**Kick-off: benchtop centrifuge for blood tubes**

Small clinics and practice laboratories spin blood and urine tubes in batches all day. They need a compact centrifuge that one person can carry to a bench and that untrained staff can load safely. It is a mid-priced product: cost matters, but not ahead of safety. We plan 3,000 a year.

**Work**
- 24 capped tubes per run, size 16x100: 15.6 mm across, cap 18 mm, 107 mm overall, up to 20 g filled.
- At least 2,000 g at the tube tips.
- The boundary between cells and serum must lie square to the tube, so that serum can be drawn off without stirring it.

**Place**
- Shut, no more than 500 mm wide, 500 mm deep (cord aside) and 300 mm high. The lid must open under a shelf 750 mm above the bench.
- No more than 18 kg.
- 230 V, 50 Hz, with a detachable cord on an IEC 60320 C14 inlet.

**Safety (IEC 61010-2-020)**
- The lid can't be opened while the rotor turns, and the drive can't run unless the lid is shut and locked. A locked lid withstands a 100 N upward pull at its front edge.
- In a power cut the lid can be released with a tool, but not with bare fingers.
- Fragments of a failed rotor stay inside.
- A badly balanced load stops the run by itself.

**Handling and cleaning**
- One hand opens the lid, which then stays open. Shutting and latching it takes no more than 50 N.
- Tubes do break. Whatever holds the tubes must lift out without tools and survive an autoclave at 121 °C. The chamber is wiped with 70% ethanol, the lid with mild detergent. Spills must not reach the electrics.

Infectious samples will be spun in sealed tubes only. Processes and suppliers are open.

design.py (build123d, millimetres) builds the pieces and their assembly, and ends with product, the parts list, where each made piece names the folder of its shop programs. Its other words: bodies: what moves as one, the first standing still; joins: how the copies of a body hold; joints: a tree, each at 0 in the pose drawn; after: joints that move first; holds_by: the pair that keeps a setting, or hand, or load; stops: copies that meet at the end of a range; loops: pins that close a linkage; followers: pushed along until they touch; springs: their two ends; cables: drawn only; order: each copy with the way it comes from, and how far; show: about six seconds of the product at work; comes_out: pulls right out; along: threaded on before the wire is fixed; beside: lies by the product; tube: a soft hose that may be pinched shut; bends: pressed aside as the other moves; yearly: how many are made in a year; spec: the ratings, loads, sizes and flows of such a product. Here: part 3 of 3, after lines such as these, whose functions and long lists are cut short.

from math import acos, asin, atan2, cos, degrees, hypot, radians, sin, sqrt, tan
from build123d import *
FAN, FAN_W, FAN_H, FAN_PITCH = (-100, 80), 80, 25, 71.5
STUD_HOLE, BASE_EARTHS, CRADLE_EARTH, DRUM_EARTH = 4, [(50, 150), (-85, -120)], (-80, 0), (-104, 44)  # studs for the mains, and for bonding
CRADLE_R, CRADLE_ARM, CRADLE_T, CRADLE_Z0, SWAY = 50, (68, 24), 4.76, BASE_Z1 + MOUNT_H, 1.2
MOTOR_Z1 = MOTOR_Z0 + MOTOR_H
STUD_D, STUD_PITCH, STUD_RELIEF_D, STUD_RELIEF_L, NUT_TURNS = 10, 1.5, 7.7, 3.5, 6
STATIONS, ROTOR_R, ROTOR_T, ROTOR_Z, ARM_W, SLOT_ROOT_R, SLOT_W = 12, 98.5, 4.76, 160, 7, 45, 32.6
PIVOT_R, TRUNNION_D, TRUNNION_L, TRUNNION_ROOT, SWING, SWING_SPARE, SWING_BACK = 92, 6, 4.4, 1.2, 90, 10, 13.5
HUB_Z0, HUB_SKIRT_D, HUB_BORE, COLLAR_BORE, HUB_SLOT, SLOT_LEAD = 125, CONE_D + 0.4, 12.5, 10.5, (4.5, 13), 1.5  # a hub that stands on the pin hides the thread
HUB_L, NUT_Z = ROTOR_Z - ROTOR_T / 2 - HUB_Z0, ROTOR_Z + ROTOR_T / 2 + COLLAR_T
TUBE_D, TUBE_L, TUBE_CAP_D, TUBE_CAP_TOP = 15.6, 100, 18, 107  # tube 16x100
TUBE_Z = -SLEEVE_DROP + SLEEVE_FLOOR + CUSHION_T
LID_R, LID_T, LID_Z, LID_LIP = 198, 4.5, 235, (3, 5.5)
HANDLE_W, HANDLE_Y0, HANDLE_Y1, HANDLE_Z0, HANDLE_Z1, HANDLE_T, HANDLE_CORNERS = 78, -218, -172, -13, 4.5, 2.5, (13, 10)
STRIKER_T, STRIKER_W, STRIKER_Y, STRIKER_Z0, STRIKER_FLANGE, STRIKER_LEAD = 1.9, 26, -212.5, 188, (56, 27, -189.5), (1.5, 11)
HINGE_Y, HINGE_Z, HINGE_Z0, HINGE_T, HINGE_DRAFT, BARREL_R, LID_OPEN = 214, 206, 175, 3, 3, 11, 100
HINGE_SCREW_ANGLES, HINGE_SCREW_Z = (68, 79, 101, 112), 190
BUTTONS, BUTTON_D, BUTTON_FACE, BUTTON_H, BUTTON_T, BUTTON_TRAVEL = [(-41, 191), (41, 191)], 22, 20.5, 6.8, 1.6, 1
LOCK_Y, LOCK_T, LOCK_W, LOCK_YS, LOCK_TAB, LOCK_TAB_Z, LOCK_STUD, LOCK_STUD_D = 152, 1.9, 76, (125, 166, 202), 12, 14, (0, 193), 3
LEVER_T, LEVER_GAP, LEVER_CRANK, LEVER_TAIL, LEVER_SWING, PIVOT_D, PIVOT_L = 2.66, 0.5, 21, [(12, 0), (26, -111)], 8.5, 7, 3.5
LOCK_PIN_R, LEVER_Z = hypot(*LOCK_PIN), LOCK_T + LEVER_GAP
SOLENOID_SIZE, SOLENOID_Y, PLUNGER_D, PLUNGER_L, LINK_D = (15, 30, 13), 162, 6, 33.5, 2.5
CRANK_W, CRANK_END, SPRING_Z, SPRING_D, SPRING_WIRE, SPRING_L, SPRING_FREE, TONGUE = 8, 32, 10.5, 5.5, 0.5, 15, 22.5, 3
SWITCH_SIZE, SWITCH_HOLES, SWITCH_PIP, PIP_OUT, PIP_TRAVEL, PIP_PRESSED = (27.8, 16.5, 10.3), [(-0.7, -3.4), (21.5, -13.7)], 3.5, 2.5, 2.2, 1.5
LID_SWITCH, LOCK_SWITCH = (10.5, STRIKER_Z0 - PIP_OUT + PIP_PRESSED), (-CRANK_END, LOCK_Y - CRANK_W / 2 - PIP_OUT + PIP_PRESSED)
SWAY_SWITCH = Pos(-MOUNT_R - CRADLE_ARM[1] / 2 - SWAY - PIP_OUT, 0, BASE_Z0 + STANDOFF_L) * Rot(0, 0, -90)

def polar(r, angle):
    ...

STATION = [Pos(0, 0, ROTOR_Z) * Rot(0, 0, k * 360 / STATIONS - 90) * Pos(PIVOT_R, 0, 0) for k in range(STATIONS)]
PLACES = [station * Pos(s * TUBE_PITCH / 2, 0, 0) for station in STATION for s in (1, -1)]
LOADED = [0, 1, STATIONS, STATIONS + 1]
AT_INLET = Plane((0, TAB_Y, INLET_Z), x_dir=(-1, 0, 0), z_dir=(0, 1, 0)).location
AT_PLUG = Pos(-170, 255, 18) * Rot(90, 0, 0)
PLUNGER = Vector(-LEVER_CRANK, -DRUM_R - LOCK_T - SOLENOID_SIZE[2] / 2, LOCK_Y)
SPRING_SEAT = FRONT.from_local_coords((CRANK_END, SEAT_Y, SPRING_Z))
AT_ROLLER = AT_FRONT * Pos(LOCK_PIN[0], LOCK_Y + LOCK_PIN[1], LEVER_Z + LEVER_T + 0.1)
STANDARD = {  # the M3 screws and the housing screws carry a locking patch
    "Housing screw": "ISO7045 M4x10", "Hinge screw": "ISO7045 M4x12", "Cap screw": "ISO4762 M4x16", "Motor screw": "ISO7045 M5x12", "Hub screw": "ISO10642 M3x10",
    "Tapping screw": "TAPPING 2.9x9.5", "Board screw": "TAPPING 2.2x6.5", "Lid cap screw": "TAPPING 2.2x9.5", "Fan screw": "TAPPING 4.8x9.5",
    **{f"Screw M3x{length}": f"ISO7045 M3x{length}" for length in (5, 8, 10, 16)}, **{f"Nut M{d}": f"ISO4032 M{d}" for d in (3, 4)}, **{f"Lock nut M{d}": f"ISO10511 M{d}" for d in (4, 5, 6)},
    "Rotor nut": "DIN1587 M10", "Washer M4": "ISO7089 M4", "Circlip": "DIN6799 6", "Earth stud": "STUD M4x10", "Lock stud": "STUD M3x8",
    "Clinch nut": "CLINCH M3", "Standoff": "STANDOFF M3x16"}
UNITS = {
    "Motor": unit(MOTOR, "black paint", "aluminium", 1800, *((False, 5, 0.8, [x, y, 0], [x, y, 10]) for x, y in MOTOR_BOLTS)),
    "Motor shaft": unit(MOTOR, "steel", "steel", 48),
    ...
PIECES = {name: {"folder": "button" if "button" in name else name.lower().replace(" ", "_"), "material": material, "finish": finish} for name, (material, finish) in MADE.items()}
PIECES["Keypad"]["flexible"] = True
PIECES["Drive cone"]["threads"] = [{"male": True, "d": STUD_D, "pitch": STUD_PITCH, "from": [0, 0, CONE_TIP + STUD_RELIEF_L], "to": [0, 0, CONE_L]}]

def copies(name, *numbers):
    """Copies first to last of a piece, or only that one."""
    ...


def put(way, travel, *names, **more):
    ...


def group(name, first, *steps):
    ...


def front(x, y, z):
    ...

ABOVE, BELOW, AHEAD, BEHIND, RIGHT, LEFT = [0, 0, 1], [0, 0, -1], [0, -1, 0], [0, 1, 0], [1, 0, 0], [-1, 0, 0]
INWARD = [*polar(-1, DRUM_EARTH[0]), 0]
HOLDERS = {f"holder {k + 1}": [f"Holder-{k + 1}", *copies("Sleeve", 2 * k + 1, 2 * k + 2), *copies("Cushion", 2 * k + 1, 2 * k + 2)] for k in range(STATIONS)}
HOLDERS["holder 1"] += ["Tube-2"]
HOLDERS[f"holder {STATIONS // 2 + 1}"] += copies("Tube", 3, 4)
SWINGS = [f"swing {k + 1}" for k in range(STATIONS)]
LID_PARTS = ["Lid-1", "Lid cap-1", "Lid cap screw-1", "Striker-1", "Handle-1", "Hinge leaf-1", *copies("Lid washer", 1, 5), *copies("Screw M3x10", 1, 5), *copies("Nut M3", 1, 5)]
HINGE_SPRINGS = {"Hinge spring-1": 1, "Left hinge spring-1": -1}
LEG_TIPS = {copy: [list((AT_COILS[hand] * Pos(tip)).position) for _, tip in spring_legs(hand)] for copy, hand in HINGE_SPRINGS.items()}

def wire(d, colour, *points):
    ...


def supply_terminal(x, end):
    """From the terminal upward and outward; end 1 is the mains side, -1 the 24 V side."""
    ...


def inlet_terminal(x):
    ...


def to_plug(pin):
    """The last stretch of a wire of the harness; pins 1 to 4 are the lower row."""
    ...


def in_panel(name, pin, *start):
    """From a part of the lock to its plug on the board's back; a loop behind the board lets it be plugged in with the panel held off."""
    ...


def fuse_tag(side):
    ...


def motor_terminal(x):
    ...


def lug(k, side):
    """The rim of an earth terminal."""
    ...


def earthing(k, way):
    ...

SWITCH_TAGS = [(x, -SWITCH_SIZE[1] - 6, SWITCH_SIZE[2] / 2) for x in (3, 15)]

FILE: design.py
CABLES = [  # the mains cord, then the wiring
    wire(7, "black", (AT_INLET * Pos(8, 3, 52)).position, (-10, 270, 48), (-60, 290, 5), (-105, 252, 14), (AT_PLUG * Pos(45, 0, 7)).position),
    wire(2.4, "brown", *inlet_terminal(-14), (50, 132, 62), *supply_terminal(-14, 1)[::-1]),
    wire(2.4, "blue", *inlet_terminal(14), (70, 140, 56), *supply_terminal(0, 1)[::-1]),
    wire(2.4, "green", *inlet_terminal(0), (25, 146, 38), lug(1, -1)),
    wire(2.4, "green", lug(1, 1), (75, 148, 42), (110, 132, 52), *supply_terminal(14, 1)[::-1]),
    wire(2.4, "green", lug(2, -1), (-98, -105, 38), (-100, -45, 58), (-92, -8, 56), lug(3, -1)),
    wire(2.4, "green", lug(2, 1), (-70, -130, 38), (-68, -175, 46), lug(4, 0) + Vector(*polar(-10, DRUM_EARTH[0]), -6), lug(4, 0) - Vector(0, 0, 4)),
    *(wire(2.6, colour, *supply_terminal(x, -1), (62, -130 - k * 4, 56), (22 - 6 * k, -112, 57), *motor_terminal(9 - 6 * k)[::-1]) for k, (colour, x) in enumerate((("red", -16), ("black", -6)))),
    wire(2.6, "red", *supply_terminal(6, -1), *fuse_tag(1)[::-1]),
    wire(1.4, "red", *fuse_tag(-1), (85, -138, 50), (20, -150, 48), *to_plug(4)),
    wire(1.4, "black", *supply_terminal(16, -1), (88, -132, 44), (20, -144, 52), *to_plug(8)),
    *(wire(1.2, colour, *motor_terminal(-2 - 2 * k), *to_plug(pin)) for k, (colour, pin) in enumerate((("yellow", 3), ("black", 7), ("white", 2), ("grey", 6)))),
    *(wire(1.2, "orange", (SWAY_SWITCH * Pos(*tag)).position, (-168 + 3 * k, -tag[0] - 10, 48), (-120, -95 + 4 * k, 48), *to_plug(1 + 4 * k)) for k, tag in enumerate(SWITCH_TAGS)),
    *(wire(1.2, colour, (FAN[0] - FAN_W / 2, FAN[1] - 20 - 2 * k, 40), (-176 + 2 * k, 10, 36), (-150 + 2 * k, -55, 35), (-60, -95 + 2 * k, 35), (30, -122 + 2 * k, 36), (80, -128 + 2 * k, 38), *end[::-1])
      for k, (colour, end) in enumerate((("red", fuse_tag(-1)), ("black", supply_terminal(16, -1))))),
    *(wire(1.2, "red", *in_panel("solenoid", k, (-LEVER_CRANK - SOLENOID_SIZE[0] / 2, 178 - 2 * k, 7), (-36 - k, 175 - k, 6.6), (-39.5, 164, 1.5 + 1.4 * k))) for k in (0, 1)),
    *(wire(1.2, "white", *in_panel("lid", 1 - k, (LID_SWITCH[0] + x, LID_SWITCH[1] + y, LOCK_T + z), (LID_SWITCH[0] + x + 5, 160 + 2 * k, 6), (36, 160, 3.5 - 1.4 * k))) for k, (x, y, z) in enumerate(SWITCH_TAGS)),
    *(wire(1.2, "grey", *in_panel("lock", k, (LOCK_SWITCH[0] + x, LOCK_SWITCH[1] + y, 6), (LOCK_SWITCH[0] + x - 4, 122 - 2 * k, 5))) for k, (x, y, _) in enumerate(SWITCH_TAGS))]
RPM, KEY_CURVE, HANDLE_GRIP = 3500, [[0, 0.5], [0.6, 3], [0.8, 2], [BUTTON_TRAVEL, 4]], [0, HANDLE_Y0 + 5, LID_Z]

product = {
    "name": "Benchtop centrifuge with a swing-out rotor",
    "yearly": 3000,
    "pieces": {**PIECES, **{name: {"bought": size} for name, size in STANDARD.items()}, **UNITS},
    "bodies": {
        "frame": ["Base-1"], "sway pip": ["Microswitch pip-1"],
        "cradle": ["Motor plate-1", "Motor-1", *copies("Motor screw", 1, 4), *copies("Motor washer", 1, 4), *copies("Lock nut M6", 4, 6), *copies("Rubber mount top", 1, 3),
                   "Earth stud-3", "Earth terminal-3", "Toothed washer-3", "Nut M4-3"],
        "spindle": ["Motor shaft-1", "Drive cone-1", "Drive pin-1"], "nut": ["Rotor nut-1"],
        "rotor": ["Hub-1", "Rotor plate-1", "Collar-1", *copies("Hub screw", 1, 3)], **HOLDERS, "tube": ["Tube-1"], "lid": LID_PARTS,
        "lever": ["Lock lever-1", "Lock pin-1"], "roller": ["Lock roller-1"], "plunger": ["Solenoid plunger-1"], "pip": ["Microswitch pip-2"], "lock pip": ["Microswitch pip-3"],
        "open button": ["Open button-1", "Push switch stem-1"], "start button": ["Start button-1", "Push switch stem-2"]},
    "joins": [
        ["Top ring-1", "Drum-1", "snap"], ["Boot-1", "Bowl-1", "snap"], ["Harness plug-1", "Board header-1", "snap"],
        ["Cord socket-1", "Mains inlet-1", "press"],  # held by the friction of its contacts
        *([copy, "Base-1", "press"] for copy in copies("Earth stud", 1, 2) + copies("Standoff", 1, 2)), ["Earth stud-3", "Motor plate-1", "press"], ["Earth stud-4", "Drum-1", "press"],
        *([copy, "Lock frame-1", "press"] for copy in ["Lock stud-1", *copies("Clinch nut", 1, 4)]),
        ["Drive pin-1", "Motor shaft-1", "press"], ["Drive pin-1", "Drive cone-1", "press"], ["Collar-1", "Rotor plate-1", "rests"],  # in a run the nut clamps the collar
        *([f"Sleeve-{k + 1}", f"Holder-{k // 2 + 1}", "rests"] for k in range(2 * STATIONS)),
        *([f"Cushion-{k + 1}", f"Sleeve-{k + 1}", "rests"] for k in range(2 * STATIONS)),
        *([f"Tube-{n + 1}", f"Cushion-{k + 1}", "rests"] for n, k in enumerate(LOADED) if n),
        *([copy, "Hinge rod-1", "snap"] for copy in copies("Circlip", 1, 2)),
        ["Keypad-1", "Front panel-1", "glue"], ["Pane-1", "Keypad-1", "glue"], *([copy, "Control board-1", "solder"] for copy in ["Display-1", "Board header-1", *copies("Push switch", 1, 2)]),
        ["Open button-1", "Push switch stem-1", "press"], ["Start button-1", "Push switch stem-2", "press"], ["Lock pin-1", "Lock lever-1", "press"]],  # a button's light press only locates it, and its flange keeps it in
    "joints": [
        {"name": "sway", "type": "slide", "on": "frame", "moves": "cradle", "at": [0, 0, CRADLE_Z0], "axis": LEFT, "range": [0, SWAY + PIP_TRAVEL]},  # the mounts give every way
        {"name": "sway switch", "type": "slide", "on": "frame", "moves": "sway pip", "at": list(SWAY_SWITCH.position), "axis": LEFT, "range": [0, PIP_TRAVEL]},
        {"name": "spin", "type": "hinge", "on": "cradle", "moves": "spindle", "at": [0, 0, MOTOR_Z1], "axis": ABOVE},
        {"name": "nut", "type": "screw", "on": "spindle", "moves": "nut", "at": [0, 0, NUT_Z], "axis": ABOVE, "pitch": STUD_PITCH, "range": [0, 360 * NUT_TURNS], "comes_out": True},
        {"name": "rotor lift", "type": "slide", "on": "spindle", "moves": "rotor", "at": [0, 0, HUB_Z0], "axis": ABOVE, "range": [0, 55], "comes_out": True, "holds_by": "hand", "after": {"lock": LEVER_SWING, "lid": LID_OPEN, "nut": 360 * NUT_TURNS}},
        *({"name": name, "type": "hinge", "on": "rotor", "moves": body, "at": list(at.position), "axis": list(-at.y_axis.direction), "range": [-SWING_BACK, SWING + SWING_SPARE], "holds_by": "load"}  # with its sleeves in; an empty holder tilts further back
          for name, body, at in zip(SWINGS, HOLDERS, STATION)),
        {"name": "tube", "type": "slide", "on": "holder 1", "moves": "tube", "at": list(PLACES[0].position), "axis": ABOVE, "range": [0, 100], "comes_out": True, "holds_by": "hand", "after": {"lock": LEVER_SWING, "lid": LID_OPEN}},
        {"name": "lid", "type": "hinge", "on": "frame", "moves": "lid", "at": [0, HINGE_Y, HINGE_Z], "axis": LEFT, "range": [0, LID_OPEN], "after": {"lock": LEVER_SWING}},
        {"name": "lock", "type": "hinge", "on": "frame", "moves": "lever", "at": front(0, LOCK_Y, LEVER_Z), "axis": BEHIND, "range": [0, LEVER_SWING]},
        {"name": "roller", "type": "hinge", "on": "lever", "moves": "roller", "at": list(AT_ROLLER.position), "axis": BEHIND},
        {"name": "plunger", "type": "slide", "on": "frame", "moves": "plunger", "at": list(PLUNGER), "axis": ABOVE, "range": [0, LEVER_CRANK * tan(radians(LEVER_SWING))]},
        *({"name": name, "type": "slide", "on": "frame", "moves": pip, "at": front(*at, LOCK_T + SWITCH_SIZE[2] / 2), "axis": ABOVE, "range": [PIP_PRESSED - PIP_TRAVEL, PIP_PRESSED]}
          for name, pip, at in (("lid switch", "pip", LID_SWITCH), ("lock switch", "lock pip", LOCK_SWITCH))),
        *({"name": name, "type": "slide", "on": "frame", "moves": name, "at": front(*at, BUTTON_FACE), "axis": BEHIND, "range": [0, BUTTON_TRAVEL]}
          for name, at in zip(("open button", "start button"), BUTTONS))],
    "stops": [
        {"joint": "lid", "at": LID_OPEN, "between": ["Hinge leaf-1", "Hinge base-1"]},
        {"joint": "lid", "at": 0, "between": ["Lid-1", "Top ring-1"]},  # the hollow ring yields, and the striker meets its steel stop just beyond
        *({"joint": name, "at": -SWING_BACK, "between": [f"Sleeve-{2 * k + 2}", "Boot-1"]} for k, name in enumerate(SWINGS)),
        *({"joint": "lock", "at": at, "between": ["Lock pin-1", "Lock frame-1"]} for at in (0, LEVER_SWING))],
    "loops": [{"between": ["lever", "plunger"], "type": "slot", "at": list(PLUNGER), "axis": BEHIND, "along": RIGHT}],
    "followers": [{"joint": "lid switch", "between": ["Microswitch pip-2", "Striker-1"], "toward": 1}, {"joint": "lock switch", "between": ["Microswitch pip-3", "Lock lever-1"], "toward": 1},
                  {"joint": "sway switch", "between": ["Microswitch pip-1", "Motor plate-1"], "toward": -1}],
    "bends": [["Boot-1", "Motor-1"]],
    "springs": [
        {"copy": "Lock spring-1", "from": ["frame", list(SPRING_SEAT)], "to": ["lever", list(SPRING_SEAT + (0, 0, SPRING_L))]},
        *({"copy": copy, "from": ["frame", low], "to": ["lid", high]} for copy, (low, high) in LEG_TIPS.items())],
    "cables": CABLES,
    "beside": ["Key-1"],
    "order": [
        {"put": ["Base-1"]}, put(BELOW, 20, copies("Standoff", 1, 2)), *earthing(1, ABOVE), *earthing(2, ABOVE),
        put(BELOW, 10, copies("Foot", 1, 4)), put(BELOW, 30, copies("Spacer", 1, 4)), put(BELOW, 30, copies("Washer M4", 1, 4)), put(BELOW, 40, copies("Cap screw", 1, 4)), put(ABOVE, 15, copies("Lock nut M4", 1, 4)),
        put(BEHIND, 40, "Mains inlet-1"), put(BEHIND, 15, copies("Screw M3x8", 3, 4)), put(ABOVE, 30, "Power supply-1"), put(BELOW, 15, copies("Screw M3x8", 1, 2)),
        put(BELOW, 40, "Fuse holder-1"), put(ABOVE, 35, "Fuse holder nut-1"), put(ABOVE, 20, "Fan-1"), put(BELOW, 15, copies("Fan screw", 1, 4)),
        put(ABOVE, 20, "Microswitch-1", "Microswitch pip-1"), put(ABOVE, 20, copies("Screw M3x16", 1, 2)),
        *(put(ABOVE, 20, f"Rubber mount-{k}", f"Rubber mount top-{k}") for k in (1, 2, 3)), put(BELOW, 15, copies("Lock nut M6", 1, 3)),
        group("drive", ["Motor plate-1"], *earthing(3, ABOVE), put(ABOVE, 10, "Motor-1", "Motor shaft-1"), put(BELOW, 15, copies("Motor washer", 1, 4)), put(BELOW, 15, copies("Motor screw", 1, 4)),
              put(ABOVE, 20, "Drive cone-1"), put(RIGHT, 35, "Drive pin-1")),
        put(ABOVE, 30, "@drive"), put(ABOVE, 15, copies("Lock nut M6", 4, 6)),
        put(ABOVE, 10, copies("Pillar", 1, 4)), put(BELOW, 15, copies("Housing screw", 1, 4)), put(ABOVE, 160, "Bowl-1"), put(ABOVE, 160, "Boot-1"),
        group("lever", ["Lock lever-1"], put(AHEAD, 15, "Lock roller-1"), put(AHEAD, 15, "Lock pin-1")),
        group("board", ["Control board-1"], put(BEHIND, 10, "Board header-1"), put(AHEAD, 10, "Display-1"),
              *(put(AHEAD, 10, f"Push switch-{k}", f"Push switch stem-{k}") for k in (1, 2)), put(AHEAD, 10, "Open button-1", "Start button-1")),
        group("panel", ["Front panel-1"], put(BEHIND, 40, "@board"), put(BEHIND, 30, copies("Board screw", 1, 6)), put(AHEAD, 10, "Pane-1"), put(AHEAD, 10, "Keypad-1")),
        group("lock", ["Lock frame-1"], put(BELOW, 5, copies("Clinch nut", 1, 2)), put(BEHIND, 5, copies("Clinch nut", 3, 4)), put(AHEAD, 15, "Lock stud-1"),
              put(AHEAD, 15, "Spacer-5"), put(AHEAD, 25, "Cap screw-5"), put(BEHIND, 15, "Lock nut M4-9"),
              *(put(AHEAD, 20, f"Microswitch-{k}", f"Microswitch pip-{k}") for k in (2, 3)), put(AHEAD, 25, copies("Screw M3x16", 3, 6)), put(BEHIND, 10, copies("Nut M3", 7, 10))),
        group("drum", ["Drum-1"], earthing(4, INWARD)[0], put(AHEAD, 15, "@lock"), put(BEHIND, 10, "Nut M3-6"),
              put(AHEAD, 15, "Lever washer-1"), put(AHEAD, 15, "@lever"), put(AHEAD, 20, "Lever pivot-1"), put(BEHIND, 15, "Lock nut M5-1"), put(AHEAD, 15, "Lock spring-1"),
              put(AHEAD, 20, "Solenoid-1", "Solenoid plunger-1"), put(AHEAD, 20, copies("Screw M3x5", 3, 4)),
              put(AHEAD, 40, "@panel"), put(BEHIND, 15, copies("Tapping screw", 1, 2)), put(ABOVE, 10, "Latch plate-1"), put(ABOVE, 10, copies("Screw M3x5", 1, 2)),
              put(BEHIND, 40, "Hinge base-1"),
              *(step for k, angle in enumerate(HINGE_SCREW_ANGLES) for step in (
                  put([*polar(-1, angle), 0], 15, f"Hinge screw-{1 + k}"), *({"put": [f"{name}-{5 + k}"], "path": [[*polar(8, angle), 0], [0, 0, -30]]} for name in ("Washer M4", "Lock nut M4"))))),
        put(ABOVE, 200, "@drum"), put(ABOVE, 15, copies("Housing screw", 5, 8)), put(ABOVE, 30, "Top ring-1"),
        *earthing(4, INWARD)[1:], {"put": ["Harness plug-1"], "path": [[0, 20, 0], [0, 0, -40]]}, put(BELOW, 10, "Hatch-1"), put(BELOW, 15, copies("Screw M3x5", 5, 8)),
        group("rotor", ["Hub-1"], put(ABOVE, 15, "Rotor plate-1"), put(ABOVE, 15, copies("Hub screw", 1, 3))),
        put(ABOVE, 120, "@rotor"), put(ABOVE, 80, "Collar-1"), put(ABOVE, 80, "Rotor nut-1"),
        *(put(list(at.x_axis.direction), 25, f"Holder-{k + 1}", turn={"at": list(at.position), "axis": list(at.y_axis.direction), "angle": 90}) for k, at in enumerate(STATION)),
        put(ABOVE, 160, copies("Sleeve", 1, 2 * STATIONS)), put(ABOVE, 160, copies("Cushion", 1, 2 * STATIONS)), put(ABOVE, 160, copies("Tube", 1, len(LOADED))),
        group("lid", ["Lid-1"], put(ABOVE, 20, "Lid cap-1"), put(BELOW, 15, "Lid cap screw-1"), put(ABOVE, 55, "Striker-1"), put(ABOVE, 30, "Handle-1"), put(ABOVE, 25, "Hinge leaf-1"),
              put(ABOVE, 10, copies("Nut M3", 1, 5)), put(BELOW, 15, copies("Lid washer", 1, 5)), put(BELOW, 15, copies("Screw M3x10", 1, 5))),
        {"put": ["@lid"], "path": [[0, -6, 0], [0, 0, 60]]}, put(BELOW, 60, *HINGE_SPRINGS), put(RIGHT, 220, "Hinge rod-1"), put(ABOVE, 20, copies("Circlip", 1, 2)),
        put(BEHIND, 25, "Cord socket-1"), put(ABOVE, 40, "Cord plug-1"), put(BEHIND, 40, "Key-1")],
    "show": [
        {"move": {"open button": BUTTON_TRAVEL, "lock": LEVER_SWING}, "seconds": 0.3}, {"move": {"open button": 0, "lid": LID_OPEN}, "seconds": 1.2},
        {"move": {"tube": 100}, "seconds": 0.6}, {"move": {"tube": 0}, "seconds": 0.6}, {"move": {"lid": 0}, "seconds": 1}, {"move": {"lock": 0, "start button": BUTTON_TRAVEL}, "seconds": 0.3}, {"light": True, "seconds": 0.2},
        {"move": {"start button": 0, "spin": 360, **{name: SWING for name in SWINGS}}, "seconds": 1.2}, {"move": {"spin": 1440}, "seconds": 1.5, "steady": True}],

    "spec": {
        "mates": [["Sleeve-3", "16x100 hole"]], "wetted": ["Sleeve-1", "Cushion-1", "Holder-1"], "meets": ["water", "ethanol", "autoclave"], "range_c": [4, 121],
        "rpm": RPM, "rcf": round(1.118e-6 * (PIVOT_R - TUBE_Z) * RPM**2), "volts": 230, "watts": 250, "grams": 15300,
        "loads": [{"on": "Striker-1", "newtons": 150, "way": ABOVE, "at": [0, STRIKER_Y, STRIKER_Z0 + 10]}, {"joint": "spin", "newton_metres": 0.6},
                  {"on": "Holder-1", "newtons": 2000, "way": AHEAD, "at": list(STATION[0].position)}],
        "acts": [  # the five foil keys flex 0.5 mm under 5 N, and have no joint
            {"act": "key press", "joint": "open button", "from": 0, "to": BUTTON_TRAVEL, "grip": "Open button-1", "at": front(*BUTTONS[0], BUTTON_FACE), "hold": "Foot-1",
             "by": ["the bought switch's spring"], "curve": KEY_CURVE, "source": "worked"},
            {"act": "lid open", "joint": "lid", "from": 0, "to": LID_OPEN, "grip": "Handle-1", "at": HANDLE_GRIP, "hold": "Foot-1",
             "by": [*HINGE_SPRINGS], "curve": [[0, -0.2], [15, 0.2], [35, 0.2], [65, -0.4], [100, -1.4]], "source": "worked"},
            {"act": "rotor lift", "joint": "rotor lift", "from": 0, "to": 55, "grip": "Rotor plate-1", "at": [*polar(75, 15), ROTOR_Z], "hold": "Foot-1",
             "by": ["weight", ["Hub-1", "Drive cone-1"]], "curve": [[0, 18], [2, 17], [55, 17]], "source": "worked"},
            {"act": "rotor fix", "joint": "nut", "from": 360 * NUT_TURNS, "to": 0, "grip": "Rotor nut-1", "at": [0, 0, NUT_Z + 4], "hold": "Rotor plate-1",
             "by": [["Rotor nut-1", "Collar-1"]], "curve": [[360 * NUT_TURNS, 20], [20, 20], [0, 3500]], "source": "worked"},  # the last of it with the key
            {"act": "tube from hole", "joint": "tube", "from": 0, "to": 100, "grip": "Tube-1", "at": list((PLACES[0] * Pos(0, 0, TUBE_Z + TUBE_CAP_TOP - 5)).position), "hold": "Holder-1",
             "by": ["weight"], "curve": [[0, 0.2], [100, 0.2]], "source": "worked"},
            {"act": "lid latch", "joint": "lid", "from": LID_OPEN, "to": 0, "grip": "Handle-1", "at": HANDLE_GRIP, "hold": "Foot-1",
             "by": [*HINGE_SPRINGS, ["Lid-1", "Top ring-1"], "the lock's spring, through the striker's slant"], "curve": [[100, 1.4], [65, 0.6], [35, 0.2], [2, 0.8], [1.5, 2.5], [0.3, 3.5], [0, 10]], "source": "worked"},
            {"act": "key press", "joint": "start button", "from": 0, "to": BUTTON_TRAVEL, "grip": "Start button-1", "at": front(*BUTTONS[1], BUTTON_FACE), "hold": "Foot-1",
             "by": ["the bought switch's spring"], "curve": KEY_CURVE, "source": "worked"}]},
}
